**Background**

A university control laboratory teaches and tests the control of rockets that land upright. It needs a small aircraft that behaves like one indoors: a thrust-vectoring mono-copter, which hangs on a single vertical stream of air, steers by directing it, and lands standing. The laboratory's own staff will build, fly and repair it.

**Goals**

- Hover for about four minutes on one pack, drawing 260 W.
- Give at least 1.8 times its weight in thrust.
- Tilt about both level axes and yaw, each on its own command. Steering reaches full deflection from centre within 60 ms.
- Land on all its feet at 0.5 m/s without damage.
- Allow a damaged leg, or a damaged steering part in the air stream, to be changed with hand tools, without opening the electronics.

**Constraints**

- One craft a year.
- Under 1 kg ready to fly; inside 420 x 420 x 450 mm, for the transport case.
- The packs exist: four-cell lithium, 16.8 V full, 1,550 mAh, 72 x 36 x 31 mm, 170 g, XT90 plug.
- A range sensor and an optical-flow sensor look straight down. Each board is 18 x 22 mm, with two M2 holes 16 mm apart.
- It carries five of the hall's 9.5 mm tracking markers, placed without symmetry.
- An overhead tether with a four-cord bridle catches it at up to 5 g.
- A hard disconnect can be worked from outside the closed body and bears a 50 N push. A separate radio stop works even if the processor hangs.
- It flies in a dry, netted hall at room temperature, with people outside the net.
- Parts and outside work should cost no more than €1,200; staff time is not counted.
- The workshop has lathes, mills, a laser cutter, filament and resin printers and an electronics bench. Its suppliers cover machining, sheet metal, castings, composites, powder printing, circuit boards and model-aircraft parts.

---

## What the hover and the falls demand

I budget 780 g, so hover needs 7.65 N and the thrust target 13.8 N. The pack holds 14.8 V x 1.55 Ah = 22.9 Wh. Using 80% at 260 W gives 4.2 minutes.

I design for these loads:

- **Landing:** 10 N up on each foot.
- **Tether:** 0.78 x 9.81 x 5 = 38 N. One cord may take it all, so 40 N.
- **Drive:** 24 N up, both rotors at their separate ratings.
- **Disconnect:** 50 N down.

## One stream, two rotors

| Choice | Taken | Rejected, and why |
|---|---|---|
| Lift | Two opposed rotors in one duct, about 17 N together | One rotor, 11.8 N: only 1.6 times a 740 g craft. Its 0.118 N m reaction would use two thirds of the vanes' yaw |
| Steering | Four vanes in the exhaust | Tilting the motors inside the duct: the blades would touch its wall at about 4° |
| Bore | 130 mm, 5-inch propellers | 4-inch in 105 mm: at equal efficiency about 320 W in hover |
| Electronics | Pod above the intake | A 110 mm pod below would cover 72% of the exhaust |
| Duct | Printed nylon, 1 mm wall | Aluminium of that wall: about 156 g for the bare tube, against 58 g |

Ideal hover power in this bore is 84 W (half of 7.65 N x 21.9 m/s), so 260 W allows 32% overall efficiency. The pod's cone stays about 50 mm from the duct's lip. That leaves some 15,000 mm² of intake before the struts, against 13,300 mm² of bore.

## Motors back to back

Two bought 2306 outrunners drive the propellers directly. In hover each turns at about 315 rev/s, where 130 W is at most 0.066 N m. The motor gives 0.118 N m at 32 A and 0.165 N m at 45 A. Full thrust needs up to 0.146 N m, so it is for seconds only. Each rotor runs on two 4 x 9 x 4 ball bearings.

With one common plate, the first motor would hide the second one's screws. The mount is therefore two like halves. Each takes its motor's screws from behind, then two screws through each arm join them. Their webs, 6 mm thick, become one beam 16 mm deep, four times as stiff as two loose 8 mm beams. Stress is only about 1 MPa; stiffness governs. I estimate that the motors rock at 550 Hz, above the 470 Hz of a rotor at rated thrust. A tap test on the warm mount must confirm it.

The mount slides up into pockets in the duct. Shoulders 1.2 mm deep take the thrust, and eight radial screws hold it.

## Vanes that can be screwed on

At full thrust the jet runs at about 33 m/s. A vane of 41 x 55.5 mm then gives about 1.5 N. Four of them at 41 mm radius yaw with 0.25 N m.

The shaft lies 30% back from the nose. Even a load at half chord acts only 11.3 mm behind it: 17 N mm, against the servo's lasting 57 N mm. The 23 x 12 mm servos sit outside the duct, and their output bearings alone carry the vanes.

The vane is too long in chord to pass the servo's 12.6 x 23.6 mm window. A small root goes on the horn at the bench and enters with the servo. The vane then laps on to it with one M2 screw, reached through an arch between the legs.

## Legs on a long stop

Each leg leaves the duct at 45 degrees, with its foot at 178 mm radius. Steeper legs would narrow the stance; longer ones would use up the case.

Ten newtons at the foot turn the leg about its bolt with 10 x 107.5 = 1,075 N mm. A stop on the duct lug's corner, 4.7 mm from the bolt at best, would take 229 N. Two prongs run on inside the socket and bear 15 mm from the bolt, which brings this down to 72 N. The 5 x 3 mm carbon tube sees 951 / 10.7 = 89 MPa at the socket's mouth.

## Making one craft

A single craft pays for no tooling. To hold the price, powder printing goes only where thin walls, undercuts or loads across the layers need it. The workshop prints the rest.

| Piece | Material, process | What it asks of the shape |
|---|---|---|
| Duct, pod base | PA12, powder | Built upright; conduits open at both ends to clear powder |
| Pod shell, lid | PA12, powder | Twist locks need no support |
| Leg sockets, vane roots, sensor brackets | PA12, powder | Pockets that can be blown clear |
| Mount halves | ASA, filament, solid | Flat, so the arms bend along their layers |
| Vanes | PETG, filament | Built on the inner end, each layer an aerofoil |
| Battery deck, feet | PETG, filament | A flat underside |
| Power and flight boards | FR4, etched | Outlines that clear posts and leads |
| Leg tubes | Carbon fibre, bought | Bonded into plain round seats |

Motors, propellers, speed controllers, servos, sensor and processor modules, receiver and connectors are bought from model and electronics suppliers.

## Power that two fingers can cut

The pack's plus runs through an XT90 arming key, reached through a window in the lid. Each speed controller has its own 50 A fuse. A fused converter feeds 5 V to servos and logic. One receiver channel shuts both throttle lines in a gate that the processor cannot hold open. A resistor, not in the model yet, must keep the gate shut from power-up until the receiver reports the pilot's switch open; without that, a standing throttle command could start the rotors beside the hand that fits the key. It does not help if the switch was left open, so the switch must be at stop before the key goes in.

Servo and sensor leads climb in conduits on the duct and struts. Their plugs are flat enough to pass. A vane root comes out with its servo and reaches 26 mm inside the rail's face, so each servo's lead needs 40 mm of slack, folded and taped to the duct's outside between the two conduits; the leads are still drawn without it. The six motor phases use the right strut and part at bullet connectors beside the mount's arm.

The five markers sit on the pod, two struts and two servos, in no symmetric pattern.

## Building and mending it

1. Join motors and mount, slide them up into the duct, and fit the propellers.
2. Fit servos with roots, then vanes, legs and sensors.
3. Lower the pod base on to the duct and screw its four tongues.
4. Lower in the deck with the power board and controllers below it; join the phases.
5. Fit the flight board, plug in, and slide in the pack.
6. Twist on shell and lid. The key goes in last and comes out first.

A vane comes off with one screw and a leg with one bolt. For a new pack, pull the key and twist off the shell. The key has one rule: it is fitted or pulled only with the pilot's switch at stop and both rotors seen to stand still.

## Check against the brief

| Target | Verdict |
|---|---|
| Under 1 kg | Met: 780 g estimated |
| 420 x 420 x 450 mm | Met: 367 x 367 x 396 mm |
| Four minutes at 260 W | To be tested; the pack allows 4.2 minutes |
| 1.8 times weight | To be tested; 17 / 7.65 = 2.2 estimated |
| Tilt and yaw separately | Met: opposite pairs tilt, all four yaw |
| Full deflection in 60 ms | To be tested in the jet; 30° at 750°/s takes 40 ms, and waiting for a pulse up to 20 ms at the usual 50 Hz; that leaves no margin for the jet's load, so a faster pulse rate is needed |
| Landing at 0.5 m/s | To be tested; 10 N a foot takes about 5 mm of give, still to be worked out |
| Tether at 5 g | To be tested; about 6 MPa beside a tie hole |
| Leg or vane changed by hand tools | Met for leg and vane: one bolt, one screw, pod closed. Not yet for a vane root, until the servo's lead is drawn with its slack |
| Outside disconnect, 50 N | Reach met by a window 40 mm wide; strength to be tested |
| Separate radio stop | Not shown; the gate's circuit must be drawn, then tested with the processor hung |
| Existing packs, sensors, markers | Met: pocket for packs up to 36 x 75 x 35 mm, M2 sensor holes 16 mm apart, five 9.5 mm markers |
| €1,200 | Not costed; served by bench prints, model-aircraft drives and no tooling. The parts list must be priced before ordering |

These weak spots stay open:

- The legs have no damper. I estimate that they bear a level drop of 0.2 m; beyond that the duct's rims beside the servos bend, and the tether must catch the craft. The laboratory has yet to say whether every flight is tethered.
- Nothing disconnects a low pack in the air. The processor warns at 14 V and lands, which must be proved before release.
- The mount's up-and-down mode, estimated at 270 Hz, lies below hover speed. Unbalance should not drive it, but the first runs must show that; if it shakes, the rotors need finer balancing, as slightly stiffer webs would bring the mode up to hover speed.

One more could hurt someone. The intake has no guard, and neither the net nor the key protects whoever fits or pulls the key, with a hand near the rotors. Only the gate, once it starts shut, and the rule for the key keep the rotors still there, and the rule works only if it is followed. With the switch left open, the gate opens as soon as the receiver has its signal, and a standing throttle command can start the rotors. The gate must therefore be changed to open only after it has seen the switch at stop. Whether the intake also needs a guard is a question for the laboratory, not answered yet.

design.py (build123d, millimetres) builds the pieces and their assembly, and ends with product, the parts list, where each made piece names the folder of its shop programs. Its other words: bodies: what moves as one, the first standing still; joins: how the copies of a body hold; joints: a tree, each at 0 in the pose drawn; cables: drawn only; order: each copy with the way it comes from, and how far; show: about six seconds of the product at work; in_place: wound, tied or threaded where it sits; yearly: how many are made in a year; spec: the ratings, loads, sizes and flows of such a product; drives: what moves each axis; balances: it walks, flies, swims or balances. Part 1 of 3:

FILE: design.py
"""Thrust-vectoring mono-copter: two opposed rotors in a duct, four vanes in the exhaust, a pod above, four legs below."""

from math import cos, degrees, pi, radians, sin, sqrt, tan

from build123d import *


# ---------------------------------------------------------------- sizes
# The four rails carry struts, servos and legs: 1 right, 2 rear, 3 left, 4 front. Rail features are drawn on +x.
RAILS = (0, 90, 180, 270)
M2_CLEAR, M3_CLEAR, M2_SUNK_HEAD = 2.3, 3.4, 4.48  # ISO 10642 head
INSERT_D, INSERT_L = 4.0, 5  # heat-set insert M3
M2_NUT_AF = 4.0  # its printed pockets are no wider, so that they always stop the corners; the screw draws the nut in
LEAD_IN, INSERT_LEAD = 0.4, 0.3
PLAY, SLIDE, PUSH = 0.3, 0.5, 0.2  # a side: a bought part in a printed seat; a printed piece that slides on another, or is pushed into it

# Duct
BORE_R, WALL = 65, 1.0
DUCT_R = BORE_R + WALL
DUCT_FOOT, LIP = 103.5, 243.5
ARCH_H, ARCH_FOOT_W, ARCH_TOP_W, ARCH_R = 30, 77, 23, 5
RAIL_W, RAIL_X, RAIL_EDGE, RAIL_TOP = 18, 68.4, 0.8, 232  # each rail ends under the lip, and its strut stands on it
CONDUIT_W, CONDUIT_H, CONDUIT_R, CONDUIT_WALL = 14, 4.2, 3.8, 0.9
LOW_CONDUIT, TOP_CONDUIT = (149, 186), (LIP, 278.3)
SEAT_X, SEAT_W, SEAT_DEPTH, SEAT_TOP = 64.4, 13.2, 1.2, 229  # the motor mount's pocket on the inside of each rail
ROOT_RIB_X, ROOT_RIB_Y, ROOT_RIB_Z = 62.6, (5, 14), (105, 109, 144, 165)  # ribs that carry a landing past the servo's window
NOTCH_Y, NOTCH_W, NOTCH_H = 9.1, 5, 9  # a bullet socket passes
LUG_HALF, LUG_GUSSET, LUG_TOP = 4.7, 2.3, 111
GUSSET = [(73, 117), (71.5, 124), (70.6, 132), (70.6, 142), (RAIL_X - RAIL_EDGE, 152)]  # x, z: the gussets run out beside the servo as rims of even stress

# Legs
BOLT_X, BOLT_Z, BOLT_HOLE, LEG_ANGLE = 70.5, 107.5, 3.1, 45
LEG_L = BOLT_Z / sin(radians(LEG_ANGLE))
FOOT_X = BOLT_X + BOLT_Z / tan(radians(LEG_ANGLE))
TUBE_D, TUBE_BORE, TUBE_L, TUBE_START, TUBE_SEAT = 5, 3, 142, 4, 5.2
SOCKET_W = 23
SOCKET_ROWS = [(-1, 11, SOCKET_W, 2), (5.5, 14, SOCKET_W, 2), (17.5, 10, 16.5, 2)]  # along the leg, depth, width, facet
PRONG_ROWS = [(0, 10.2, RAIL_W), (8, 7.4, RAIL_W), (13.5, 5, 15.2), (16.5, 5, 13.6)]  # along the leg, depth, width over both: the lug's prongs inside the socket; the last stretch is the leg's stop
POCKET_PLAY = (2 * PLAY + PUSH, 2 * PLAY + PUSH, PUSH, PUSH)  # in depth, at each row: only the tips bear
PRONG_GAP, LUG_NOSE = 8.5, 2.7  # between the prongs the lug ends this far along the leg, and leaves room for the tube's seat
FOOT_ROWS = [(-14.5, 7, 8.4, 2), (-9, 9.6, 12.5, 2.6), (6, 9.6, 10.6, 3.4)]
TOE = 5.7

# Sensor brackets and sensors
BRACKET_T, BRACKET_ARM, SHELF_Z, SHELF_W, SHELF_X = 2.4, 9.4, 83, 18, 72
LEDGE_T, LEDGE_L = 3, 7
SENSOR_L, SENSOR_HOLES, SENSOR_SOCKET_X, SENSOR_NUT_SINK = 22, 16, 5.6, 0.6
SENSOR_PLUG = (6.4, 6, 2.9)  # flat enough to pass the conduits
PCB_T = 1.6

# Servos (12 mm micro size) and vanes
SHAFT_Z = 134
SERVO_L, SERVO_W, SERVO_OUT, SERVO_IN, SERVO_SHAFT = 23, 12, 18.5, 4.9, 5.5
SERVO_Z = SHAFT_Z + SERVO_SHAFT - SERVO_L / 2
SERVO_LUGS, SERVO_HOLES, SERVO_LUG_T, SERVO_SLIT, SERVO_BOSS = 32, 28, 1.6, 1, 0.8
SERVO_NUT_X, WINDOW_R = 66.6, 1.3
SERVO_LEAD_X, SERVO_LEAD_H = 15, 0.4  # the lead's grommet is low, so that a driver passes it
SPLINE_D, SPLINE_TEETH, SPLINE_END = 4, 15, 9
HORN_HUB, HORN_ARM, HORN_TIP, HORN_H, HORN_WEB = 6, 13, 3.4, 4.2, 1.2
HORN_X = RAIL_X - SPLINE_END - HORN_WEB
VANE_X, SPAN, CHORD, NOSE, VANE_T, TAIL_T = 61.8, 41, 55.5, 16.5, 8.4, 0.9
VANE_CUT, VANE_RANGE = (6.3, 9), 30
VANE_BORE, VANE_WEB = 5, 2.6
ROOT_L, ROOT_Z, LAP_L, LAP_TOP = 7, (-16.5, 5), 19, -4  # the vane's root is a piece of its own that passes the servo's window, so that a straight driver reaches every screw
LAP_SCREW, LAP_HEAD_Y, LAP_NUT_Y, M2_HEAD_ROOM = (-13, -10), 2.1, -1.6, 4.4  # x, z from root face and shaft; the faces that head and nut bear on

# Motor mount
MOUNT_Z, MOUNT_H, HUB_R, WEB_T, FLANGE_W, FLANGE_T = 210.5, 8, 19.5, 6, 8, 2
HUB_T, HUB_BORE, CUP_R, CUP_NOTCH, PAD_W = 4, 8, 14.8, 7, 9
# The joined halves hold the motors with 350 N m/rad: they rock at 550 Hz, above the 470 Hz of a rotor at its rated thrust.
TIES, TIE_SCREW_L = (21, 53.5), 16  # two screws on each arm make one deep beam of the two halves
SLEEVE_D, FLANGE_HEAD, HEAD_ROOM = 4.5, 6.9, 2  # the motor screws bear on metal sleeves; ISO 7380-2 heads
MOUNT_SCREW = MOUNT_H / 2

# Motors (2306 outrunner: four M3 on a 16 mm square, M5 propeller shaft) and propellers (5 x 4.5 inch)
MOTOR_D, MOTOR_H, MOTOR_HOLES, MOTOR_CLOCK = 28, 16, 16, 22.5
BASE_T, BASE_TUBE_D, BASE_TUBE_H, SLEEVE_END, SLEEVE_Z = 4.2, 10.6, 13, 15, 1.5
STATOR_D, STATOR_H, STATOR_Z, TEETH, TOOTH_W, YOKE_D, COIL_T = 23, 6, 6, 12, 1.5, 13, 1.0
MAGNETS, MAGNET_T, AIR_GAP, BELL_WALL, BELL_Z = 14, 1.4, 0.3, 0.8, 4.8
SHAFT_D, STUD_D, STUD_L = 4, 5, 16
BEARING_D, BEARING_W, BEARING_Z = 9, 4, (2.2, 9)
SHIM_T, CLIP_T, CLIP_GROOVE = 0.3, 0.6, 3.2
PROP_HUB_D, PROP_HUB_H = 13, 7
PROP_SEAT = HUB_T + MOTOR_H
BLADE_ROWS = [(4.5, 7.5, 36, 2.2, 3.5, 0), (11, 11, 34, 1.8, 3.5, 0), (20, 14, 27, 1.5, 3.5, 0), (32, 15.5, 23, 1.3, 3.7, 0), (45, 14, 21, 1.1, 4.1, -0.4),
              (55, 10.5, 18, 0.9, 4.8, -1.2), (60.5, 7, 17, 0.8, 5.3, -2), (63.3, 3, 16, 0.6, 5.6, -2.8)]  # radius, chord, pitch angle, thickness, height, sweep

# Pod
POD_R, TIP_Z, TIP_HOLE = 55, 257, 4
CONE = [(POD_R, 308), (53, 303.3), (47.2, 295.7), (37.4, 285.1), (25.8, 274.5), (11.7, 263.5), (TIP_HOLE / 2, TIP_Z)]
SEAM_Z, RIM_Z, TOP_Z, LID_TOP_R, LID_T = 328, 390, 396, 53.4, 1.4
LID_EDGE = 1.5
VENTS, VENT_ARC, VENT_R, VENT_L, VENT_W = 9, 240, 35, 20, 4
KEY_WINDOW_W, KEY_WINDOW_Y, KEY_WINDOW_R = 40, 31, 3  # two fingers reach the arming key through the lid
FIN_T, FIN_TOP, FIN_BOTTOM = 3.5, 372.4, 348  # the edges slope at 45 degrees: x + z along each
STRUT_SHOULDER, STRUT_SHOULDER_R = 293, 12
STRUT_RIB_D, STRUT_RIB_Z = 3.4, (262, 270, 284, 290)  # ribs make up for the slot that the leads pass
TONGUE_T, TONGUE_END, TONGUE_SCREW, TONGUE_RAMP, MOUTH_H = 2.1, 218.5, 224.5, 3.5, 8
WAY_TOP, WAY_BOTTOM, WAY_X = 345.4, 336, 40  # the leads' way under each fin, x + z likewise, and where it ends in the cone
WAY_FLOORS = (DUCT_R - 1, *3 * [RAIL_X - 1])  # a servo's plug turns in each strut; the right one's conduit is open behind, so that the intake's air cools the phases
TIE_X, TIE_Z, TIE_D = 60, 308, 2.5
BOSS_XY, BOSS_D, BOSS_TOP = 32, 8, 323
SPIGOT_L, SPIGOT_T, CATCH_D, CATCH_H, CATCH_ARC, TWIST = 5.3, 2.7, 1.5, 2, 10, 18  # the twist locks of shell and lid
DETENT, DETENT_TOP, DETENT_RAMP = 0.7, 0.6, 30  # how far it pushes a catch aside, its flat, its slope
LOCK_SLOPE, OVERRUN, CENTRING_ARC = 2, 6, 3  # degrees: the slots are slanted and run on past the detent, so that they draw tight; four ribs centre the spigot
SPIGOT_R = POD_R - WALL - SLIDE
CATCHES = tuple(a + 22.5 for a in RAILS)

# Markers
MARKER_D, MARKER_BASE_D, MARKER_BASE_H, MARKER_STUD, MARKER_STUD_L = 9.5, 11, 2.5, 3, 6
MARKER_POD_ANGLE, MARKER_POD_Z, MARKER_STRUT_Z, MARKER_PAD = 225, 314, 257, 0.3

# Decks, battery and boards
DECK_W, DECK_T, DECK_RIB, DECK_RIB_T, DECK_CORNER = 72, 2.4, 4, 1.6, 2
DECK_WINDOW, DECK_WINDOW_PITCH = (24, 18), 46
DECK_TOP = BOSS_TOP + DECK_T
BATTERY, POCKET_L, END_PAD = (36, 72, 31), 77, (30, 16)  # the pocket and its foam pad take packs up to 36 x 75 x 35
BATTERY_Y = (BATTERY[1] - POCKET_L) / 2
STRAP_W, STRAP_T, STRAP_SLOT, STRAP_TAIL, BUCKLE_H = 16, 1.2, 2, 18, 5
BEAM_X, BEAM_T, BEAM_H, WALL_H, SHOULDER_W = 21.2, 2, 5, 22, 6.5  # the deck's two beams rise to its rear wall, which carries the arming socket
POST_L, HANGER_L, SPACER_STUD, HANGERS = 45, 12, 6, (50, 40)
POWER_TOP = BOSS_TOP - HANGER_L
POWER_Z = POWER_TOP - PCB_T
POWER_OUTLINE = [(34, -25), (34, 6), (43, 6), (43, 23), (31, 23), (17, 37), (17, 48), (-17, 48), (-17, 37), (-37, 17), (-48, 17), (-48, -17), (-39, -17), (-31, -25),
                 (-26, -25), (-26, -35), (10, -35), (20, -25)]
FLIGHT_Z, FLIGHT_W, BOARD_HOLE = DECK_TOP + POST_L, 72, 3.2
FLIGHT_TOP = FLIGHT_Z + PCB_T
XT90_PITCH, XT90_PIN, XT90_HOLE, XT90_W, XT90_L, XT90_H, XT90_WALL, XT90_DEPTH, XT90_GRIP = 10.9, 4.5, 6, 10.3, 21, 21, 1, 10, 11  # XT90
INLET_X = -42
ARMING_Y, ARMING_TOP, ARMING_LUGS, ARMING_LUG_T, ARMING_CUP, ARMING_HOLE = 43, 372, 32, 3, 7, 3.5
KEY_TAB, KEY_TAB_T, KEY_BEAD = 12, 3, 5
ESC, ESC_Y, TAPE_T = (27, 15.5, 4.5), 9.5, 1
ESC_Z = POWER_Z - TAPE_T - ESC[2]
ESC_FEEDS, ESC_FEED_PITCH, ESC_FEED_HOLE = ((-17.6, -30), (0.6, -30)), 7.2, 3
RECEIVER, RECEIVER_X = (8, 30, 15), -27.5
XH_PITCH, XH_W, XH_H, XH_FLOOR, XH_PLUG_W, XH_MATED = 2.5, 5.75, 7, 2, 4.1, 9.8  # JST XH
JR_PLUG, JR_KEY, JR_SHROUD = (2.6, 7.8, 14), 0.8, (5.1, 10.2, 9)  # the servos' own flat plugs (JR), which pass the conduits
PLUG_GRIP = 0.06
SOCKET_X, POWER_LINK_AT = 30.5, (38.5, 15)
RISER_X, RISER_Y, ESC_RISER_Y = 39, 26, (26, -20)  # the leads rise near the posts: the pack's way out, its strap and its plug stay free
SERVO_SOCKET_Y, SIGNAL_SOCKET_Y, ESC_SOCKET_Y, LINK_SOCKET_Y = -21, 18, (21, -9.5), 8
PROCESSOR, PROCESSOR_AT = (35.6, 17.8), (1, 9)
IMU, IMU_AT, IMU_PAD = (25.4, 15.6), (-3, -19), (20, 4)
WIFI, WIFI_AT = (18, 25.5), (-29.6, 4.5)
HEADER_PITCH, HEADER_H, HEADER_HOLE = 2.54, 2.5, 1  # standard pin headers with posts 0.64 square, and their plated holes
IMU_ROW = 2.5 * HEADER_PITCH

# Leads
BEND = 3.2  # bend radius in diameters
POWER_D, BATTERY_LEAD_D, MOTOR_LEAD_D = 2.4, 4, 1.8  # 14 AWG in PTFE; 12 AWG in silicone; the motor's own short tails
SERVO_WIRE_D, SIGNAL_D, CORD_D = 1.1, 2, 1.2
BULLET_D, BULLET_L, BULLET_X, BULLET_PIN = 4.6, 9, 39, 3.5  # each half of a motor lead's connector, in its sleeve
BULLET_PLACES = [(WEB_T / 2 + BULLET_D / 2, 5), (FLANGE_W / 2 + BULLET_D / 2, 0.2), (9.8, 4)]  # beside the mount's right arm
TIE_BAND = (2.5, 1)
BRIDLE_Z, KNOT_Z = 543, 580  # the tether above the knot belongs to the room

BOTTOM = (Align.CENTER, Align.CENTER, Align.MIN)
TOP = (Align.CENTER, Align.CENTER, Align.MAX)
OUTWARD, INWARD, OVER = Rot(0, 90, 0), Rot(0, -90, 0), Rot(180, 0, 0)


# ---------------------------------------------------------------- shared sections
def aerofoil(chord, thickness, tail, camber=0):
    """A NACA four-digit section with a blunt tail; its nose is at the origin, its tail toward -x."""
    stations = [(1 - cos(pi * k / 12)) / 2 for k in range(13)]
    half = [5 * (thickness - 0.3 * tail) * (0.2969 * sqrt(u) - 0.126 * u - 0.3516 * u**2 + 0.2843 * u**3 - 0.1036 * u**4) + tail * u / 2 for u in stations]
    upper, lower = ([(-u * chord, 4 * camber * chord * u * (1 - u) + side * h) for u, h in zip(stations, half)] for side in (1, -1))
    with BuildSketch() as section:
        with BuildLine():
            Spline(upper[::-1] + lower[1:])
            Line(lower[-1], upper[-1])
        make_face()
    return section.sketch


def faceted(along, depth, width, facet):
    """An eight-sided section square to a leg, which runs toward -z."""
    with BuildSketch(Plane.XY.offset(-along)) as section:
        Rectangle(depth, width)
        chamfer(section.vertices(), facet)
    return section.sketch


def prongs(rows, gap):
    """Two tapering prongs, one on each side of a leg's tube; the leg runs toward -z."""
    with BuildPart() as pair:
        for along, depth, width in rows:
            with BuildSketch(Plane.XY.offset(-along)):
                with Locations((0, gap / 2)):
                    Rectangle(depth, (width - gap) / 2, align=(Align.CENTER, Align.MIN))
        loft(ruled=True)
        mirror(about=Plane.XZ)
    return pair.part


def conduit(z0, z1, inset=0):
    """The rounded body of a cable conduit on a rail; with an inset, the room inside it."""
    with BuildPart() as body:
        with BuildSketch(Plane.XY.offset(z0)) as section:
            with Locations((RAIL_X, 0)):
                Rectangle(CONDUIT_H - inset, CONDUIT_W - 2 * inset, align=(Align.MIN, Align.CENTER))
            fillet(section.vertices().group_by(Axis.X)[-1], CONDUIT_R - inset)
        extrude(amount=z1 - z0)
    return body.part


def spline_section():
    with BuildSketch() as section:
        Polygon(*[Vector(SPLINE_D / 2 - 0.25 * (k % 2), 0).rotate(Axis.Z, 180 * k / SPLINE_TEETH) for k in range(2 * SPLINE_TEETH)], align=None)
    return section.sketch


def horn_outline(plane, grow=0):
    """Hub and arm of a servo horn; the arm points along the plane's -y."""
    hub, tip = HORN_HUB / 2 + grow, HORN_TIP / 2 + grow
    with BuildSketch(plane) as outline:
        Circle(hub)
        Polygon((hub - 0.6, 0), (-hub + 0.6, 0), (-tip, -HORN_ARM), (tip, -HORN_ARM), align=None)
        with Locations((0, -HORN_ARM)):
            Circle(tip)
    return outline.sketch


def ring_sector(profile, start, arc):
    """An (r, z) profile swept about the upright axis."""
    with BuildPart() as sector:
        with BuildSketch(Plane.XZ.rotated((0, 0, start))):
            Polygon(*profile, align=None)
        revolve(axis=Axis.Z, revolution_arc=arc)
    return sector.part


def slanted(sector, z, angle):
    """A catch or its slot, cut off below on the slope where the two meet when locked."""
    normal = Vector(0, 0, 1).rotate(Axis.X, LOCK_SLOPE).rotate(Axis.Z, angle)
    return sector.split(Plane((0, 0, z - CATCH_H), z_dir=normal), Keep.TOP)


def lock_catches(z):
    """The four catches inside a rim at height z: the outer half of a twist lock."""
    r = POD_R - WALL
    profile = [(r + WALL / 2, z), (r - CATCH_D, z), (r - CATCH_D, z - SPIGOT_L), (r + WALL / 2, z - SPIGOT_L)]
    return [slanted(ring_sector(profile, a - CATCH_ARC / 2, CATCH_ARC), z, a) for a in CATCHES]


def lock_spigot():
    """The inner half of a twist lock, below z = 0: an entry, a slanted slot and a detent for each catch. It draws tight clockwise."""
    r, floor = SPIGOT_R, SPIGOT_R - CATCH_D
    run = 1 / tan(radians(DETENT_RAMP))
    crest, root = floor + SLIDE + DETENT, floor - SLIDE
    top, foot = DETENT_TOP / 2, DETENT_TOP / 2 + (crest - root) * run
    slot = [(POD_R, 0), (floor, 0), (floor, -SPIGOT_L), (POD_R, -SPIGOT_L)]
    rib = [(floor, 0), (POD_R - WALL, 0), (POD_R - WALL, -CATCH_H), (floor, -SPIGOT_L)]
    with BuildPart() as spigot:
        add(ring_sector([(r, 0), (r - SPIGOT_T, 0), (r - SPIGOT_T, -SPIGOT_L), (r - LEAD_IN, -SPIGOT_L), (r, LEAD_IN - SPIGOT_L)], 0, 360))
        add([slanted(ring_sector(slot, a - TWIST - CATCH_ARC / 2, TWIST + CATCH_ARC + OVERRUN), 0, a) for a in CATCHES], mode=Mode.SUBTRACT)
        add([ring_sector(slot, a - TWIST - CATCH_ARC / 2 - 1, CATCH_ARC + 2) for a in CATCHES], mode=Mode.SUBTRACT)
        add([ring_sector(rib, a + 2 * TWIST, CENTRING_ARC) for a in CATCHES])
        with BuildSketch():
            with PolarLocations(0, len(CATCHES), CATCHES[0] - CATCH_ARC / 2 - degrees((top + DETENT * run) / floor)):
                Polygon((root, -foot), (crest, -top), (crest, top), (root, foot), align=None)
        extrude(amount=-CATCH_H - SLIDE)
    return spigot.part


# ---------------------------------------------------------------- airframe
def rail():
    """One rail with its conduit and its pronged leg lug."""
    z0, z1 = LOW_CONDUIT
    lug_x, tab_end = BOLT_X + LUG_HALF, SERVO_Z - SERVO_LUGS / 2 - 0.5
    with BuildPart() as fork:
        add(prongs(PRONG_ROWS, PRONG_GAP))
        chamfer(fork.edges().filter_by(Axis.X).group_by(Axis.Z)[0], LEAD_IN)
    with BuildPart() as part:
        with Locations((BORE_R - 2, 0, DUCT_FOOT)):
            Box(RAIL_X - BORE_R + 2, RAIL_W, LIP - DUCT_FOOT, align=(Align.MIN, Align.CENTER, Align.MIN))
        chamfer(part.faces().sort_by(Axis.X)[-1].edges().filter_by(Axis.Z), RAIL_EDGE)
        with Locations((DUCT_R, 0, RAIL_TOP)):
            Box(RAIL_X - DUCT_R, RAIL_W, LIP - RAIL_TOP, align=(Align.MIN, Align.CENTER, Align.MIN), mode=Mode.SUBTRACT)
        with BuildSketch(Plane.XZ):
            Polygon((DUCT_R, DUCT_FOOT), (lug_x, DUCT_FOOT), (lug_x, LUG_TOP), *GUSSET, (DUCT_R, GUSSET[-1][1]), align=None)
        extrude(amount=RAIL_W / 2, both=True)
        with Locations(LEGS[0] * Pos(0, 0, -LUG_NOSE)):
            Box(RAIL_W, RAIL_W, LUG_HALF, align=TOP, mode=Mode.SUBTRACT)
        with Locations(LEGS[0]):
            add(fork.part)
        with Locations((RAIL_X, 0, tab_end)):
            Box(2 * LUG_HALF, RAIL_W - 2 * LUG_GUSSET, GUSSET[-1][1] - tab_end, align=(Align.MIN, Align.CENTER, Align.MIN), mode=Mode.SUBTRACT)
        with BuildPart():
            with BuildSketch(Plane.XZ):
                Polygon((RAIL_X, z0), (RAIL_X + CONDUIT_H + 1, z0 + CONDUIT_H + 1), (RAIL_X + CONDUIT_H + 1, z1 - CONDUIT_H - 1), (RAIL_X, z1), align=None)
            extrude(amount=RAIL_W / 2, both=True)
            add(conduit(z0, z1), mode=Mode.INTERSECT)
            add(conduit(z0, z1, CONDUIT_WALL), mode=Mode.SUBTRACT)
    return part.part


def rail_inside():
    """What stands into the bore at each rail: the block for the motor mount and the tongue's insert, and the two root ribs."""
    face, (near, far) = SEAT_X - SEAT_DEPTH, ROOT_RIB_Y
    with BuildPart() as part:
        with BuildSketch(Plane.XZ):
            Polygon((face, MOUNT_Z - MOUNT_H), (DUCT_R, MOUNT_Z - MOUNT_H), (DUCT_R, SEAT_TOP + DUCT_R - face), (face, SEAT_TOP), align=None)
        extrude(amount=SEAT_W / 2, both=True)
        with BuildSketch(Plane.XZ.offset(near), Plane.XZ.offset(-far)):
            Polygon(*zip((BORE_R, ROOT_RIB_X, ROOT_RIB_X, BORE_R), ROOT_RIB_Z), align=None)
        extrude(amount=far - near)
    return part.part


def rail_openings():
    """What is cut from each rail: the mount's pocket, the servo's window, nut seats and holes."""
    inner, pocket = Plane.YZ.offset(BORE_R - 3), PAD_W + 2 * SLIDE
    with BuildPart() as part:
        with BuildSketch(inner):
            with Locations((0, MOUNT_Z)):
                Rectangle(pocket, 2 * MOUNT_H)
            with Locations((0, MOUNT_Z - MOUNT_H)):
                Trapezoid(pocket + 2 * LEAD_IN, 1, 68, align=(Align.CENTER, Align.MIN))
        extrude(amount=SEAT_X - inner.origin.X)
        with BuildSketch(inner):
            with Locations((0, SERVO_Z)), GridLocations(0, SERVO_HOLES, 1, 2):
                RegularPolygon(M2_NUT_AF / 2, 6, major_radius=False, rotation=90)
        extrude(amount=SERVO_NUT_X - inner.origin.X)
        with BuildSketch(inner):
            with Locations((0, SERVO_Z)):
                RectangleRounded(SERVO_W + 2 * PLAY, SERVO_L + 2 * PLAY, WINDOW_R)
                with GridLocations(0, SERVO_HOLES, 1, 2):
                    Circle(M2_CLEAR / 2)
            with Locations((0, MOUNT_Z + MOUNT_SCREW), (0, MOUNT_Z - MOUNT_SCREW)):
                Circle(M3_CLEAR / 2)
            with Locations((0, TONGUE_SCREW)):
                Circle(INSERT_D / 2)
        extrude(amount=RAIL_X - inner.origin.X)
        with BuildSketch(Plane.YZ.offset(RAIL_X)):  # lead-ins of the window and the insert's hole
            with Locations((0, SERVO_Z)):
                RectangleRounded(SERVO_W + 2 * (PLAY + LEAD_IN), SERVO_L + 2 * (PLAY + LEAD_IN), WINDOW_R + LEAD_IN)
        extrude(amount=-LEAD_IN, taper=45)
        with Locations(Pos(RAIL_X, 0, TONGUE_SCREW) * OUTWARD):
            Cone(INSERT_D / 2, INSERT_D / 2 + INSERT_LEAD, INSERT_LEAD, align=TOP)
        with Locations((BOLT_X, 0, BOLT_Z)):
            Cylinder(BOLT_HOLE / 2, RAIL_W, rotation=(90, 0, 0))
    return part.part


def make_duct():
    with BuildPart() as duct:
        with Locations((0, 0, DUCT_FOOT)):
            Cylinder(DUCT_R, LIP - DUCT_FOOT, align=BOTTOM)
        for angle in (45, 135):  # the arches between the legs
            with BuildSketch(Plane.XZ.rotated((0, 0, angle))) as arch:
                Polygon((-ARCH_FOOT_W / 2, DUCT_FOOT), (ARCH_FOOT_W / 2, DUCT_FOOT), (ARCH_TOP_W / 2, DUCT_FOOT + ARCH_H), (-ARCH_TOP_W / 2, DUCT_FOOT + ARCH_H), align=None)
                fillet(arch.vertices().group_by(Axis.Y)[-1], ARCH_R)
            extrude(amount=RAIL_X, both=True, mode=Mode.SUBTRACT)
        one_rail, inside, openings = rail(), rail_inside(), rail_openings()
        with PolarLocations(0, len(RAILS)):
            add(one_rail)
        with BuildPart(mode=Mode.SUBTRACT):
            Cylinder(BORE_R, LIP, align=BOTTOM)
            with PolarLocations(0, len(RAILS)):
                add(inside, mode=Mode.SUBTRACT)
        with PolarLocations(0, len(RAILS)):
            add(openings, mode=Mode.SUBTRACT)
        with BuildSketch(Plane.YZ.offset(BORE_R - 3)):  # the motor leads pass the right rail
            with Locations((NOTCH_Y, MOUNT_Z), (-NOTCH_Y, MOUNT_Z)):
                RectangleRounded(NOTCH_W, NOTCH_H, 1)
        extrude(amount=10, mode=Mode.SUBTRACT)
    return duct.part


def strut():
    """A fin, its pointed strut, the conduit on it and the tongue that laps the rail."""
    z0, z1 = TOP_CONDUIT
    tongue_x, roof_x, room = RAIL_X + TONGUE_T, RAIL_X + CONDUIT_H, CONDUIT_W - 2 * CONDUIT_WALL
    tip_z = FIN_TOP - DUCT_R
    with BuildPart() as part:
        with BuildSketch(Plane.YZ.offset(DUCT_R)) as blade:
            Polygon((-RAIL_W / 2, RAIL_TOP), (RAIL_W / 2, RAIL_TOP), (RAIL_W / 2, STRUT_SHOULDER), (FIN_T / 2, tip_z), (-FIN_T / 2, tip_z), (-RAIL_W / 2, STRUT_SHOULDER), align=None)
            fillet(blade.vertices().group_by(Axis.Y)[1], STRUT_SHOULDER_R)
        extrude(amount=RAIL_X - DUCT_R)
        chamfer(part.faces().sort_by(Axis.X)[-1].edges().filter_by(lambda e: abs(e.center().Y) > FIN_T / 2), RAIL_EDGE)
        split(bisect_by=Plane((DUCT_R, 0, tip_z), z_dir=(1, 0, 1)), keep=Keep.BOTTOM)
        with BuildSketch(Plane.XZ):  # its foot slips over the duct's wall
            Polygon((DUCT_R, RAIL_TOP), (DUCT_R + PUSH + LEAD_IN, RAIL_TOP), (DUCT_R + PUSH, RAIL_TOP + 1), (DUCT_R + PUSH, LIP), (DUCT_R, LIP + 1), align=None)
        extrude(amount=RAIL_W / 2, both=True, mode=Mode.SUBTRACT)
        with BuildSketch(Plane.XZ):
            Polygon((DUCT_R, tip_z), (POD_R - 2, FIN_TOP - POD_R + 2), (POD_R - 8, FIN_BOTTOM - POD_R + 8), (DUCT_R, FIN_BOTTOM - DUCT_R), align=None)
            with Locations((TIE_X, TIE_Z)):  # the bridle's tie hole
                Circle(TIE_D / 2, mode=Mode.SUBTRACT)
        extrude(amount=FIN_T / 2, both=True)
        with BuildSketch(Plane.XZ.offset(room / 2), Plane.XZ.offset(-RAIL_W / 2)):
            Polygon(*[(DUCT_R - depth, z) for depth, z in zip((0, STRUT_RIB_D, STRUT_RIB_D, 0), STRUT_RIB_Z)], align=None)
        extrude(amount=(RAIL_W - room) / 2)
        with BuildPart():
            with BuildSketch(Plane.XZ):
                Polygon((RAIL_X, z0), (tongue_x, z0), (roof_x + 1, z0 + roof_x + 1 - tongue_x), (roof_x + 1, z1 - CONDUIT_H - 1), (RAIL_X, z1), align=None)
            extrude(amount=RAIL_W / 2, both=True)
            add(conduit(z0, z1), mode=Mode.INTERSECT)
            add(conduit(z0, z1, CONDUIT_WALL).split(Plane((RAIL_X, 0, WAY_TOP - RAIL_X), z_dir=(1, 0, 1)), Keep.BOTTOM), mode=Mode.SUBTRACT)
            with BuildSketch(Plane.XZ):  # the mouth; its upper edge is bevelled like the tongue's ramp
                Polygon((RAIL_X, z0), (roof_x, z0), (roof_x, z0 + MOUTH_H), (roof_x - PLAY, z0 + MOUTH_H), (tongue_x, z0 + MOUTH_H + TONGUE_RAMP), (RAIL_X, z0 + MOUTH_H + TONGUE_RAMP), align=None)
            extrude(amount=room / 2, both=True, mode=Mode.SUBTRACT)
        with BuildPart():
            with BuildSketch(Plane.XZ):
                Polygon((RAIL_X + LEAD_IN, TONGUE_END), (tongue_x, TONGUE_END), (tongue_x, LIP), (RAIL_X, LIP + TONGUE_RAMP), (RAIL_X, TONGUE_END + 1), align=None)
            extrude(amount=CONDUIT_W / 2, both=True)
            with BuildSketch(Plane.YZ.offset(RAIL_X)) as tongue:
                with Locations((0, TONGUE_END)):
                    Rectangle(CONDUIT_W, LIP + TONGUE_RAMP - TONGUE_END, align=(Align.CENTER, Align.MIN))
                fillet(tongue.vertices().group_by(Axis.Y)[0], 6)
                with Locations((0, TONGUE_SCREW)):
                    Circle(M3_CLEAR / 2, mode=Mode.SUBTRACT)
            extrude(amount=TONGUE_T, mode=Mode.INTERSECT)
    return part.part


def lead_way(floor):
    """The sloping way by which the leads leave the cone and enter the strut, and the conduit's sunk floor down to the tongue's ramp."""
    ramp_z = LIP + TONGUE_RAMP
    with BuildPart() as part:
        with BuildSketch(Plane.XZ):
            Polygon((RAIL_X, ramp_z), (RAIL_X, WAY_TOP - RAIL_X), (WAY_X, WAY_TOP - WAY_X), (WAY_X, WAY_BOTTOM - WAY_X), (floor, WAY_BOTTOM - floor),
                    (floor, ramp_z + (RAIL_X - floor) * TONGUE_RAMP / TONGUE_T), align=None)
        extrude(amount=CONDUIT_W / 2 - CONDUIT_WALL, both=True)
    return part.part


def pod_body(inset=0):
    """The solid of the pod's base; with an inset, the room inside it."""
    normals = [Vector(-1, 0), *(Vector(z1 - z0, r0 - r1).normalized() for (r0, z0), (r1, z1) in zip(CONE, CONE[2:] + CONE[-1:]))]
    points = [Vector(p) + n * inset for p, n in zip(CONE, normals)]
    with BuildPart() as body:
        with BuildSketch(Plane.XZ):
            with BuildLine():
                Spline(points)
                Polyline(points[-1], (0, points[-1].Y), (0, SEAM_Z), (POD_R - inset, SEAM_Z), points[0])
            make_face()
        revolve(axis=Axis.Z)
    return body.part


def make_pod_base():
    boss_r = BOSS_XY * sqrt(2)
    with BuildPart() as base:
        add(pod_body())
        one_strut = strut()
        with PolarLocations(0, len(RAILS)):
            add(one_strut)
        with BuildPart(mode=Mode.SUBTRACT):
            add(pod_body(WALL))
            with PolarLocations(boss_r, 4, 45):  # four bosses, each ribbed to the wall below the twist lock
                Cylinder(BOSS_D / 2, BOSS_TOP, align=BOTTOM, mode=Mode.SUBTRACT)
                Box(POD_R - boss_r, BOSS_D / 2, SEAM_Z - SPIGOT_L - 0.7, align=(Align.MIN, Align.CENTER, Align.MIN), mode=Mode.SUBTRACT)
        add(lock_catches(SEAM_Z))
        add([lead_way(floor).rotate(Axis.Z, a) for a, floor in zip(RAILS, WAY_FLOORS)], mode=Mode.SUBTRACT)
        with Locations((0, 0, BOSS_TOP)), GridLocations(2 * BOSS_XY, 2 * BOSS_XY, 2, 2):
            CounterSinkHole(INSERT_D / 2, INSERT_D / 2 + INSERT_LEAD, SPACER_STUD + 1, 90)
        with Locations((0, 0, TIP_Z)):
            Cylinder(TIP_HOLE / 2, 4 * WALL, mode=Mode.SUBTRACT)
        with Locations(MARKERS[0]):  # a flat for the marker
            Cylinder(MARKER_BASE_D / 2, WALL, align=TOP)
    return base.part


def make_pod_shell():
    height, inner = RIM_Z - SEAM_Z, SPIGOT_R - SPIGOT_T
    with BuildPart() as shell:
        with BuildSketch(Plane.XZ):
            Polygon((POD_R, 0), (POD_R, height), (POD_R - WALL, height), (POD_R - WALL, POD_R - inner), (inner, 0.6), (inner, 0), align=None)
        revolve(axis=Axis.Z)
        add(lock_spigot())
        add(lock_catches(height))
    return shell.part


def make_lid():
    height, inner = TOP_Z - RIM_Z, SPIGOT_R - SPIGOT_T
    with BuildPart() as lid:
        with BuildSketch(Plane.XZ):
            Polygon((POD_R, 0), (POD_R, LID_EDGE), (LID_TOP_R, height), (0, height), (0, height - LID_T), (inner, height - LID_T), (inner, 0), align=None)
        revolve(axis=Axis.Z)
        add(lock_spigot())
        with BuildSketch() as openings:  # the arming key's window at the rear, and vents by which the rotors draw air through the pod
            with Locations((0, KEY_WINDOW_Y)):
                Rectangle(KEY_WINDOW_W, POD_R, align=(Align.CENTER, Align.MIN))
            Circle(inner, mode=Mode.INTERSECT)
            fillet(openings.vertices(), KEY_WINDOW_R)
            with PolarLocations(VENT_R, VENTS, RAILS[3] - VENT_ARC / 2, VENT_ARC, endpoint=True):
                SlotOverall(VENT_L, VENT_W)
        extrude(amount=height, mode=Mode.SUBTRACT)
    return lid.part


def make_battery_deck():
    """The pack slides in from the front, squeezes the pad on the rear wall and drops behind the front rib. Two columns on that wall carry the arming socket."""
    guide, end, width = BATTERY[0] / 2 + SLIDE, POCKET_L / 2, 2 * BEAM_X + BEAM_T
    back, column_top = end + DECK_RIB_T, ARMING_TOP - ARMING_LUG_T - BOSS_TOP
    with BuildPart() as deck:
        with BuildSketch():
            RectangleRounded(DECK_W, DECK_W, DECK_W / 2 - BOSS_XY)
            Rectangle(width, 2 * back)
            with GridLocations(2 * BOSS_XY, 2 * BOSS_XY, 2, 2):
                Circle(M3_CLEAR / 2, mode=Mode.SUBTRACT)
            with Locations((0, BATTERY_Y)), GridLocations(BATTERY[0] + STRAP_SLOT, 0, 2, 1):
                Rectangle(STRAP_SLOT, STRAP_W + 1, mode=Mode.SUBTRACT)
            with GridLocations(0, DECK_WINDOW_PITCH, 1, 2):
                RectangleRounded(*DECK_WINDOW, 2 * DECK_CORNER, mode=Mode.SUBTRACT)
        extrude(amount=DECK_T)
        with BuildSketch(Plane.XY.offset(DECK_T)):  # ribs round the battery's ends, and bosses
            Rectangle(width, 2 * back)
            Rectangle(2 * guide, POCKET_L, mode=Mode.SUBTRACT)
            Rectangle(width, HANGERS[1] - BOSS_D / 2, mode=Mode.SUBTRACT)
            with GridLocations(*HANGERS, 2, 2):
                Circle(BOSS_D / 2)
            with Locations((0, DECK_W / 2)), GridLocations(2 * BEAM_X + SHOULDER_W, 0, 2, 1):  # shoulders take a push on the key to the rear posts
                Rectangle(SHOULDER_W, (DECK_W - HANGERS[1]) / 2, align=(Align.CENTER, Align.MAX))
        extrude(amount=DECK_RIB)
        with BuildSketch(Plane.YZ.offset(BEAM_X), Plane.YZ.offset(-BEAM_X)):
            Polygon((-back, 0), (back, 0), (back, DECK_T + WALL_H), (end, DECK_T + WALL_H), ((HANGERS[1] + BOSS_D) / 2, DECK_T + BEAM_H), (-back, DECK_T + BEAM_H), align=None)
        extrude(amount=BEAM_T / 2, both=True)
        with Locations((0, end, 0)):
            Box(width, DECK_RIB_T, DECK_T + WALL_H, align=(Align.CENTER, Align.MIN, Align.MIN))
        with BuildSketch():
            with Locations((0, ARMING_Y)), GridLocations(ARMING_LUGS, 0, 2, 1):
                Circle(BOSS_D / 2)
                Rectangle(BOSS_D, ARMING_Y - end, align=(Align.CENTER, Align.MAX))
        extrude(amount=column_top)
        with Locations((0, ARMING_Y, column_top)), GridLocations(ARMING_LUGS, 0, 2, 1):
            CounterSinkHole(INSERT_D / 2, INSERT_D / 2 + INSERT_LEAD, INSERT_L + 1, 90)
        with Locations(OVER), GridLocations(*HANGERS, 2, 2):
            CounterSinkHole(INSERT_D / 2, INSERT_D / 2 + INSERT_LEAD, DECK_T + DECK_RIB, 90)
    return deck.part


def make_mount_half():
    """Half of the motor mount. Each takes its motor's screws from behind; then the two are screwed back to back, each with pockets for the other's screw heads."""
    with BuildPart() as arm:
        with BuildSketch(Plane.YZ.offset(CUP_R)):
            Polygon((-FLANGE_W / 2, 0), (FLANGE_W / 2, 0), (FLANGE_W / 2, FLANGE_T / 2), (WEB_T / 2, FLANGE_T), (WEB_T / 2, MOUNT_H), (-WEB_T / 2, MOUNT_H),
                    (-WEB_T / 2, FLANGE_T), (-FLANGE_W / 2, FLANGE_T / 2), align=None)
        extrude(amount=TIES[1] - CUP_R)
        with BuildSketch():
            with Locations(*[(r, 0) for r in TIES]):
                Circle(PAD_W / 2)
            with Locations((CUP_R, 0)):
                Rectangle(TIES[0] - CUP_R, PAD_W, align=(Align.MIN, Align.CENTER))
            with Locations((TIES[1], 0)):
                Rectangle(SEAT_X - TIES[1], PAD_W, align=(Align.MIN, Align.CENTER))
        extrude(amount=MOUNT_H)
        chamfer(arm.faces().sort_by(Axis.X)[-1].edges(), LEAD_IN)
        with Locations(Pos(SEAT_X, 0, MOUNT_SCREW) * OUTWARD):
            CounterSinkHole(INSERT_D / 2, INSERT_D / 2 + INSERT_LEAD, INSERT_L + 1, 90)
    with BuildPart() as mount:
        Cylinder(HUB_R, MOUNT_H, align=BOTTOM)
        with PolarLocations(0, len(RAILS)):
            add(arm.part)
        with Locations(Rot(0, 0, MOTOR_CLOCK) * Pos(0, 0, HUB_T)):  # the motor's cup, and the notch for its leads
            Cylinder(CUP_R, MOUNT_H, align=BOTTOM, mode=Mode.SUBTRACT)
            Box(HUB_R, CUP_NOTCH, MOUNT_H, align=(Align.MIN, Align.CENTER, Align.MIN), mode=Mode.SUBTRACT)
        Hole(HUB_BORE / 2)
        with Locations(*TIE_PLACES):
            CounterSinkHole(INSERT_D / 2, INSERT_D / 2 + INSERT_LEAD, INSERT_L, 90)
            Hole(M3_CLEAR / 2)
        with Locations(Rot(0, 0, MOTOR_CLOCK) * Pos(0, 0, HUB_T)), GridLocations(MOTOR_HOLES, MOTOR_HOLES, 2, 2):
            CounterSinkHole(SLEEVE_D / 2, SLEEVE_D / 2 + INSERT_LEAD, counter_sink_angle=90)
        with Locations(Rot(0, 0, -MOTOR_CLOCK)), GridLocations(MOTOR_HOLES, MOTOR_HOLES, 2, 2):
            Cylinder(FLANGE_HEAD / 2 + PLAY, HEAD_ROOM, align=BOTTOM, mode=Mode.SUBTRACT)
    return mount.part


def vane_blank():
    """The whole vane: its root face is at x = 0, its shaft on the x axis."""
    with BuildPart() as vane:
        extrude(Plane((0, 0, NOSE), x_dir=(0, 0, 1), z_dir=(-1, 0, 0)) * aerofoil(CHORD, VANE_T, TAIL_T), amount=SPAN)
        with BuildSketch(Plane.XZ):
            with Locations((-SPAN, NOSE - CHORD)):
                Polygon((0, 0), (VANE_CUT[0], 0), (0, VANE_CUT[1]), align=None)
        extrude(amount=VANE_T, both=True, mode=Mode.SUBTRACT)
        with Locations(lap_screw_place(0)):
            Hole(M2_CLEAR / 2)
    return vane.part


def vane_root_room(play=0):
    """What of the vane is its root: a block round the horn, and a lap of half the thickness."""
    low, high = ROOT_Z
    with BuildPart() as room:
        with Locations((0, 0, low - play)):
            Box(ROOT_L, 2 * VANE_T, high - low + 2 * play, align=(Align.MAX, Align.CENTER, Align.MIN))
            Box(LAP_L + play, VANE_T, LAP_TOP - low + 2 * play, align=(Align.MAX, Align.MAX, Align.MIN))
    return room.part


def make_vane():
    """It goes on its root from the side and butts against it; the driver reaches its screw through the arch."""
    with BuildPart() as vane:
        add(vane_blank())
        add(vane_root_room(PUSH), mode=Mode.SUBTRACT)
        with Locations(lap_screw_place(LAP_HEAD_Y)):
            Cylinder(M2_HEAD_ROOM / 2, VANE_T, align=BOTTOM, mode=Mode.SUBTRACT)
    return vane.part


def make_vane_root():
    """The horn keys it, and the horn screw clamps both to the spline before the servo goes in."""
    with BuildPart() as root:
        add(vane_blank())
        add(vane_root_room(), mode=Mode.INTERSECT)
        extrude(horn_outline(Plane.YZ, PLAY), amount=HORN_X - VANE_X, mode=Mode.SUBTRACT)
        with Locations(Pos(HORN_X - VANE_X - VANE_WEB - (VANE_BORE - M2_SUNK_HEAD) / 2, 0, 0) * INWARD):
            CounterSinkHole(M2_CLEAR / 2, VANE_BORE / 2, counter_sink_angle=90)
            Cylinder(VANE_BORE / 2, ROOT_L, align=BOTTOM, mode=Mode.SUBTRACT)
        with BuildSketch(Plane(lap_screw_place(LAP_NUT_Y))):
            RegularPolygon(M2_NUT_AF / 2, 6, major_radius=False)
        extrude(amount=-VANE_T, mode=Mode.SUBTRACT)
    return root.part


def make_leg_socket():
    """The bolt is on the y axis and the leg runs toward -z. The tips of the lug's prongs seat at the ends of two pockets and take the landing; the lug's corner stands clear.

    The bolt is a close pin: its hole is cleared with a drill through cheeks and lug together, with the prongs seated.
    """
    upright = Rot(0, LEG_ANGLE, 0)
    pockets = [(along, depth + play, width + SLIDE) for (along, depth, width), play in zip(PRONG_ROWS, POCKET_PLAY)]
    with BuildPart() as socket:
        loft([faceted(*row) for row in SOCKET_ROWS], ruled=True)
        Cylinder(LUG_HALF, SOCKET_W, rotation=(90, 0, 0))
        with BuildPart(mode=Mode.SUBTRACT):  # the lug's room
            with Locations(upright * Pos(LUG_HALF + PLAY, 0, DUCT_FOOT - BOLT_Z - PLAY)):
                Box(20, RAIL_W + SLIDE, 20, align=(Align.MAX, Align.CENTER, Align.MIN))
            split(bisect_by=Plane.XY.offset(-LUG_NOSE - PLAY), keep=Keep.TOP)
        with Locations((PUSH / 2, 0, 0)):  # the play at the tips lies above them
            add(prongs(pockets, PRONG_GAP - SLIDE), mode=Mode.SUBTRACT)
        with Locations(upright * Pos(-LUG_HALF, 0, 0)):
            Box(10, 2 * SOCKET_W, 30, align=(Align.MAX, Align.CENTER, Align.CENTER), mode=Mode.SUBTRACT)
        Cylinder(BOLT_HOLE / 2, SOCKET_W, rotation=(90, 0, 0), mode=Mode.SUBTRACT)
        end = SOCKET_ROWS[-1][0]
        with Locations(Pos(0, 0, -end) * OVER):
            CounterSinkHole(TUBE_SEAT / 2, TUBE_SEAT / 2 + LEAD_IN, end - TUBE_START, 90)
    return socket.part


def make_foot():
    """Its sole is at z = 0, where the leg's axis meets the floor."""
    slope, top = Rot(0, LEG_ANGLE - 90, 0), -FOOT_ROWS[0][0]
    with BuildPart() as foot:
        loft([slope * faceted(*row) for row in FOOT_ROWS], ruled=True)
        with Locations((TOE, 0, 0)):
            Box(30, 30, 30, align=(Align.MAX, Align.CENTER, Align.MIN), mode=Mode.INTERSECT)
        with Locations(slope * Pos(0, 0, top)):
            CounterSinkHole(TUBE_SEAT / 2, TUBE_SEAT / 2 + LEAD_IN, top - (LEG_L - TUBE_START - TUBE_L), 90)
    return foot.part


def make_sensor_bracket():
    """Hangs on a leg bolt (the y axis), beside the socket; a ledge against the socket's flank keeps it upright."""
    drop, side, shelf_x = BOLT_Z - SHELF_Z, SOCKET_W / 2, SHELF_X - BOLT_X
    (s0, t0, *_), (s1, t1, *_) = SOCKET_ROWS[1:]
    flank = [Vector(-t / 2, -s).rotate(Axis.Z, LEG_ANGLE) for s, t in ((s0, t0), (s1, t1))]
    a, b = (flank[0] + (flank[1] - flank[0]) * f - Vector(0, PLAY) for f in (0.1, 0.7))
    with BuildPart() as bracket:
        with BuildSketch(Plane.XZ.offset(-side)):
            Circle(BRACKET_ARM / 2)
            Polygon((BRACKET_ARM / 2, 0), (-BRACKET_ARM / 2, 0), (shelf_x - SHELF_W / 2, BRACKET_T - drop), (shelf_x - SHELF_W / 2, -drop), (shelf_x + SHELF_W / 2, -drop),
                    (shelf_x + SHELF_W / 2, BRACKET_T - drop), align=None)
            Circle(M3_CLEAR / 2, mode=Mode.SUBTRACT)
        extrude(amount=-BRACKET_T)
        with BuildSketch(Plane.XZ.offset(-side)):
            Polygon(a, a - Vector(0, LEDGE_T), b - Vector(0, LEDGE_T), b, align=None)
        extrude(amount=LEDGE_L)
        with BuildSketch(Plane.XY.offset(-drop)) as shelf:
            with Locations((shelf_x, 0)):
                Rectangle(SHELF_W, 2 * side)
                fillet(shelf.vertices().group_by(Axis.Y)[0], 3)
                with GridLocations(0, SENSOR_HOLES, 1, 2):
                    Circle(M2_CLEAR / 2, mode=Mode.SUBTRACT)
        extrude(amount=BRACKET_T)
        with BuildSketch(Plane.XY.offset(BRACKET_T - drop)):
            with Locations((shelf_x, 0)), GridLocations(0, SENSOR_HOLES, 1, 2):
                RegularPolygon(M2_NUT_AF / 2, 6, major_radius=False, rotation=90)
        extrude(amount=-SENSOR_NUT_SINK, mode=Mode.SUBTRACT)
    return bracket.part


def make_power_board():
    with BuildPart() as board:
        with BuildSketch() as outline:
            Polygon(*POWER_OUTLINE, align=None)
            fillet(outline.vertices(), 2)
            with GridLocations(*HANGERS, 2, 2):
                Circle(BOARD_HOLE / 2, mode=Mode.SUBTRACT)
            with Locations((INLET_X, 0)), GridLocations(0, XT90_PITCH, 1, 2):
                Circle(XT90_HOLE / 2, mode=Mode.SUBTRACT)
            with Locations((0, ARMING_Y)), GridLocations(XT90_PITCH, 0, 2, 1):
                Circle(ARMING_HOLE / 2, mode=Mode.SUBTRACT)
            with Locations(*ESC_FEEDS), GridLocations(ESC_FEED_PITCH, 0, 2, 1):
                Circle(ESC_FEED_HOLE / 2, mode=Mode.SUBTRACT)
        extrude(amount=PCB_T)
    return board.part


def make_flight_board():
    with BuildPart() as board:
        with BuildSketch():
            RectangleRounded(FLIGHT_W, FLIGHT_W, FLIGHT_W / 2 - BOSS_XY)
            with GridLocations(2 * BOSS_XY, 2 * BOSS_XY, 2, 2):
                Circle(BOARD_HOLE / 2, mode=Mode.SUBTRACT)
        extrude(amount=PCB_T)
    return board.part


# ---------------------------------------------------------------- bought: motors and propellers (a motor's base face is z = 0)
def tube(outside, inside, length):
    with BuildPart() as part:
        Cylinder(outside / 2, length, align=BOTTOM)
        Hole(inside / 2)
    return part.part

def make_motor_base():
    with BuildPart() as base:
        with BuildSketch():
            Circle(YOKE_D / 2)
            for angle in (45, 135):
                SlotCenterToCenter(MOTOR_HOLES * sqrt(2), 5.3, rotation=angle)
            with GridLocations(MOTOR_HOLES, MOTOR_HOLES, 2, 2):
                Circle(1.5, mode=Mode.SUBTRACT)
        extrude(amount=BASE_T)
        Cylinder(BASE_TUBE_D / 2, BASE_TUBE_H, align=BOTTOM)
        with BuildSketch(Plane.YZ.offset(BASE_TUBE_D / 2)):  # the sleeve on the three leads
            with Locations((0, SLEEVE_Z)):
                SlotOverall(6.2, 2.4)
        extrude(amount=SLEEVE_END - BASE_TUBE_D / 2)
        Hole(BEARING_D / 2 - 0.6)
        Cylinder(BEARING_D / 2, BEARING_Z[0] + BEARING_W, align=BOTTOM, mode=Mode.SUBTRACT)
        with Locations((0, 0, BEARING_Z[1])):
            Cylinder(BEARING_D / 2, BEARING_W, align=BOTTOM, mode=Mode.SUBTRACT)
    return base.part


def make_motor_stator():
    with BuildPart() as stator:
        with BuildSketch(Plane.XY.offset(STATOR_Z)):
            Circle(YOKE_D / 2)
            with PolarLocations(STATOR_D / 2, TEETH):
                Rectangle(STATOR_D / 2 - BASE_TUBE_D / 2, TOOTH_W, align=(Align.MAX, Align.CENTER))
                Rectangle(0.9, 4.4, align=(Align.MAX, Align.CENTER))
            Circle(STATOR_D / 2 - 0.01, mode=Mode.INTERSECT)
            Circle(BASE_TUBE_D / 2, mode=Mode.SUBTRACT)
        extrude(amount=STATOR_H)
    return stator.part


def make_motor_winding():
    inner, outer = YOKE_D / 2 + 0.5, STATOR_D / 2 - 1
    with BuildPart() as coil:
        with BuildSketch(Plane.YZ.offset(inner)):
            with Locations((0, STATOR_Z + STATOR_H / 2)):
                RectangleRounded(TOOTH_W + 2 * COIL_T, STATOR_H + 2.6 * COIL_T, 1.3)
                Rectangle(TOOTH_W, STATOR_H, mode=Mode.SUBTRACT)
        extrude(amount=outer - inner)
    with BuildPart() as winding:
        with PolarLocations(0, TEETH):
            add(coil.part)
        with Locations((0, 0, STATOR_Z - COIL_T)):  # the links from coil to coil
            add(tube(2 * inner + 1.4, 2 * inner - 1, COIL_T - 0.2))
    return winding.part


def make_motor_bell():
    r, top = MOTOR_D / 2, BASE_TUBE_H + 1
    clip_z = BEARING_Z[0] - SHIM_T - CLIP_T
    with BuildPart() as bell:
        with BuildSketch(Plane.XZ):
            Polygon((0, 0.5), (SHAFT_D / 2, 0.5), (SHAFT_D / 2, clip_z), (CLIP_GROOVE / 2, clip_z), (CLIP_GROOVE / 2, clip_z + CLIP_T), (SHAFT_D / 2, clip_z + CLIP_T),
                    (SHAFT_D / 2, BASE_TUBE_H), (2.7, BASE_TUBE_H), (2.7, top), (r - BELL_WALL - 1, top), (r - BELL_WALL, top - 1), (r - BELL_WALL, BELL_Z), (r, BELL_Z),
                    (r, top), (r - 1.5, MOTOR_H - 0.7), (PROP_HUB_D / 2, MOTOR_H - 0.3), (PROP_HUB_D / 2, MOTOR_H), (STUD_D / 2, MOTOR_H), (STUD_D / 2, MOTOR_H + STUD_L - 0.5),
                    (STUD_D / 2 - 0.5, MOTOR_H + STUD_L), (0, MOTOR_H + STUD_L), align=None)
        revolve(axis=Axis.Z)
        with BuildSketch(Plane.XY.offset(top - 0.5)):  # cooling windows between six spokes
            with PolarLocations(9.5, 6):
                SlotOverall(7.5, 4.4, rotation=90)
        extrude(amount=3, mode=Mode.SUBTRACT)
    return bell.part


def make_motor_magnets():
    """Fourteen magnets on their film of adhesive."""
    inner = STATOR_D / 2 + AIR_GAP
    with BuildPart() as magnets:
        with BuildSketch(Plane.XY.offset(STATOR_Z - 0.3)):
            Circle(inner + MAGNET_T)
            Circle(inner, mode=Mode.SUBTRACT)
            with PolarLocations(inner + MAGNET_T - 0.3, MAGNETS):
                Rectangle(2, 1.2, align=(Align.MAX, Align.CENTER), mode=Mode.SUBTRACT)
        extrude(amount=STATOR_H + 0.6)
    return magnets.part


def make_motor_clip():  # DIN 6799 3.2
    with BuildPart() as clip:
        add(tube(7, CLIP_GROOVE, CLIP_T))
        with BuildSketch():
            Polygon((0, -1.3), (4, -1.9), (4, 1.9), (0, 1.3), align=None)
        extrude(amount=CLIP_T, mode=Mode.SUBTRACT)
    return clip.part


def make_propeller(hand=1):
    """Blows toward -z when it turns anticlockwise (hand 1) or clockwise (hand -1), seen from above."""
    sections = [Plane.YZ.offset(r) * Pos(sweep, z) * Rot(0, 0, pitch) * Pos(chord / 2, -0.03 * chord) * aerofoil(chord, thick, 0.3, 0.04)
                for r, chord, pitch, thick, z, sweep in BLADE_ROWS]
    with BuildPart() as blade:
        loft(sections)
        if hand < 0:
            mirror(about=Plane.XZ, mode=Mode.REPLACE)
    with BuildPart() as propeller:
        Cylinder(PROP_HUB_D / 2, PROP_HUB_H, align=BOTTOM)
        with PolarLocations(0, 3):
            add(blade.part)
        Hole(STUD_D / 2 + 0.02)
    return propeller.part


# ---------------------------------------------------------------- bought: servos (shaft on the x axis, lugs bearing on x = 0)
def make_servo():
    middle = SERVO_Z - SHAFT_Z
    with BuildPart() as servo:
        with BuildSketch(Plane.YZ.offset(-SERVO_IN)):
            with Locations((0, middle)):
                RectangleRounded(SERVO_W, SERVO_L, 1)
        extrude(amount=SERVO_IN + SERVO_OUT)
        chamfer(servo.faces().sort_by(Axis.X)[-1].edges(), 0.5)
        for x in (SERVO_LUG_T + 0.6, SERVO_LEAD_X - 0.9):  # the seams of gear cover and back cap
            with BuildSketch(Plane.YZ.offset(x)):
                with Locations((0, middle)):
                    Rectangle(SERVO_W + 1, SERVO_L + 1)
                    RectangleRounded(SERVO_W - 0.5, SERVO_L - 0.5, 0.8, mode=Mode.SUBTRACT)
            extrude(amount=0.3, mode=Mode.SUBTRACT)
        with BuildSketch(Plane.YZ):
            with Locations((0, middle)):
                RectangleRounded(SERVO_W, SERVO_LUGS, 2)
                with GridLocations(0, SERVO_HOLES, 1, 2):
                    Circle(M2_CLEAR / 2, mode=Mode.SUBTRACT)
                with GridLocations(0, SERVO_LUGS, 1, 2):
                    Rectangle(SERVO_SLIT, SERVO_LUGS - SERVO_HOLES, mode=Mode.SUBTRACT)
        extrude(amount=SERVO_LUG_T)
        with Locations((SERVO_LEAD_X, 0, SERVO_SHAFT - 0.5)):
            Box(2.6, 5.5, SERVO_LEAD_H + 0.5, align=BOTTOM)
        with Locations(Pos(SERVO_OUT, 0, middle) * OUTWARD), GridLocations(SERVO_L - 4, SERVO_W - 4, 2, 2):
            Cylinder(1.1, 0.5, align=TOP, mode=Mode.SUBTRACT)
        with Locations(Pos(-SERVO_IN, 0, 0) * INWARD):
            Cylinder(5, SERVO_BOSS, align=BOTTOM)
            Cylinder(SPLINE_D / 2 + 0.05, 2 * SERVO_BOSS + 2, mode=Mode.SUBTRACT)
            Cylinder(SPLINE_D / 2 + 0.05, 6, align=TOP, mode=Mode.SUBTRACT)
        with Locations(Pos(2 - SERVO_IN, 0, 0) * OUTWARD):
            Cylinder(4.6, 2, align=BOTTOM, mode=Mode.SUBTRACT)
    return servo.part


def make_servo_output():
    """The output gear's blank, its journal and the spline; z runs out of the servo's nose."""
    nose = SERVO_IN + SERVO_BOSS + 0.3
    with BuildPart() as output:
        with Locations((0, 0, SERVO_IN - 5.95)):
            Cylinder(SPLINE_D / 2, nose - SERVO_IN + 5.95, align=BOTTOM)
        with Locations((0, 0, SERVO_IN - 2.05)):
            Cylinder(4.5, 1.9, align=TOP)
        extrude(Plane.XY.offset(nose) * spline_section(), amount=SPLINE_END - nose)
        with Locations((0, 0, SPLINE_END)):
            Hole(1, 6)
    return output.part


def make_servo_horn():
    """The face that the vane sits on is at x = 0."""
    with BuildPart() as horn:
        extrude(horn_outline(Plane.YZ), amount=1.8)
        with Locations(OUTWARD):
            Cylinder(HORN_HUB / 2, HORN_H, align=BOTTOM)
            Hole(M2_CLEAR / 2)
        extrude(Pos(HORN_H, 0, 0) * INWARD * spline_section(), amount=HORN_H - HORN_WEB, mode=Mode.SUBTRACT)
    return horn.part


# ---------------------------------------------------------------- bought: electrics
def slab(size, radius=0.5):
    with BuildPart() as part:
        with BuildSketch():
            RectangleRounded(size[0], size[1], radius)
        extrude(amount=size[2])
    return part.part


def make_battery():
    with BuildPart() as battery:
        Box(*BATTERY, align=BOTTOM)
        fillet(battery.edges(), 2.5)
    return battery.part


def make_strap():
    """It stays in the deck as a loop that the pack slides into. Its tail is drawn through the buckle and pressed down on the open right side."""
    w, _, h = BATTERY
    with BuildPart() as strap:
        with BuildSketch(Plane.XZ):
            with Locations((0, (h - DECK_T) / 2)):
                RectangleRounded(w + 2 * STRAP_T, h + DECK_T + 2 * STRAP_T, STRAP_T + 0.5)
                Rectangle(w, h + DECK_T, mode=Mode.SUBTRACT)
        extrude(amount=STRAP_W / 2, both=True)
        with Locations((w / 2 + STRAP_T, 0, h - BUCKLE_H)):
            Box(STRAP_T, STRAP_W, STRAP_TAIL, align=(Align.MIN, Align.CENTER, Align.MAX))
            Box(2 * STRAP_T, STRAP_W + BUCKLE_H, BUCKLE_H, align=(Align.MIN, Align.CENTER, Align.MIN))
    return strap.part


def make_speed_controller():
    """Its transistors' side, at the top, lies on the tape."""
    length, w, h = ESC
    with BuildPart() as esc:
        with Locations((0, 0, 1.2)):
            add(slab((length, w, PCB_T), 1))
        with Locations((0, 0, 1.2 + PCB_T)), GridLocations(6.6, 7, 3, 2):
            Box(6, 5, h - 1.2 - PCB_T, align=BOTTOM)
        with Locations((1, 0, 0)):
            Box(7, 7, 1.2, align=BOTTOM)
        with Locations((2 - length / 2, 0, 0)), GridLocations(0, ESC_FEED_PITCH, 1, 2):
            Box(3.6, 4, 1.2, align=BOTTOM)
    return esc.part


def make_receiver():
    with BuildPart() as receiver:
        add(slab(RECEIVER, 1.5))
        chamfer(receiver.faces().sort_by(Axis.Z)[-1].edges(), 0.6)
    return receiver.part


def make_module(size, rows, pins, chip):
    """A small board on pin headers, with its main chip."""
    # The headers' pins go through the board below and are soldered there; only their plastic strip is drawn
    with BuildPart() as module:
        with Locations(*[(0, y, 0) for y in rows]):
            Box(pins * HEADER_PITCH - 0.1, HEADER_PITCH - 0.1, HEADER_H, align=BOTTOM)
        with Locations((0, 0, HEADER_H)):
            add(slab((*size, PCB_T)))
        with Locations((0, 0, HEADER_H + PCB_T)):
            Box(chip, chip, 1.2, align=BOTTOM)
    return module.part
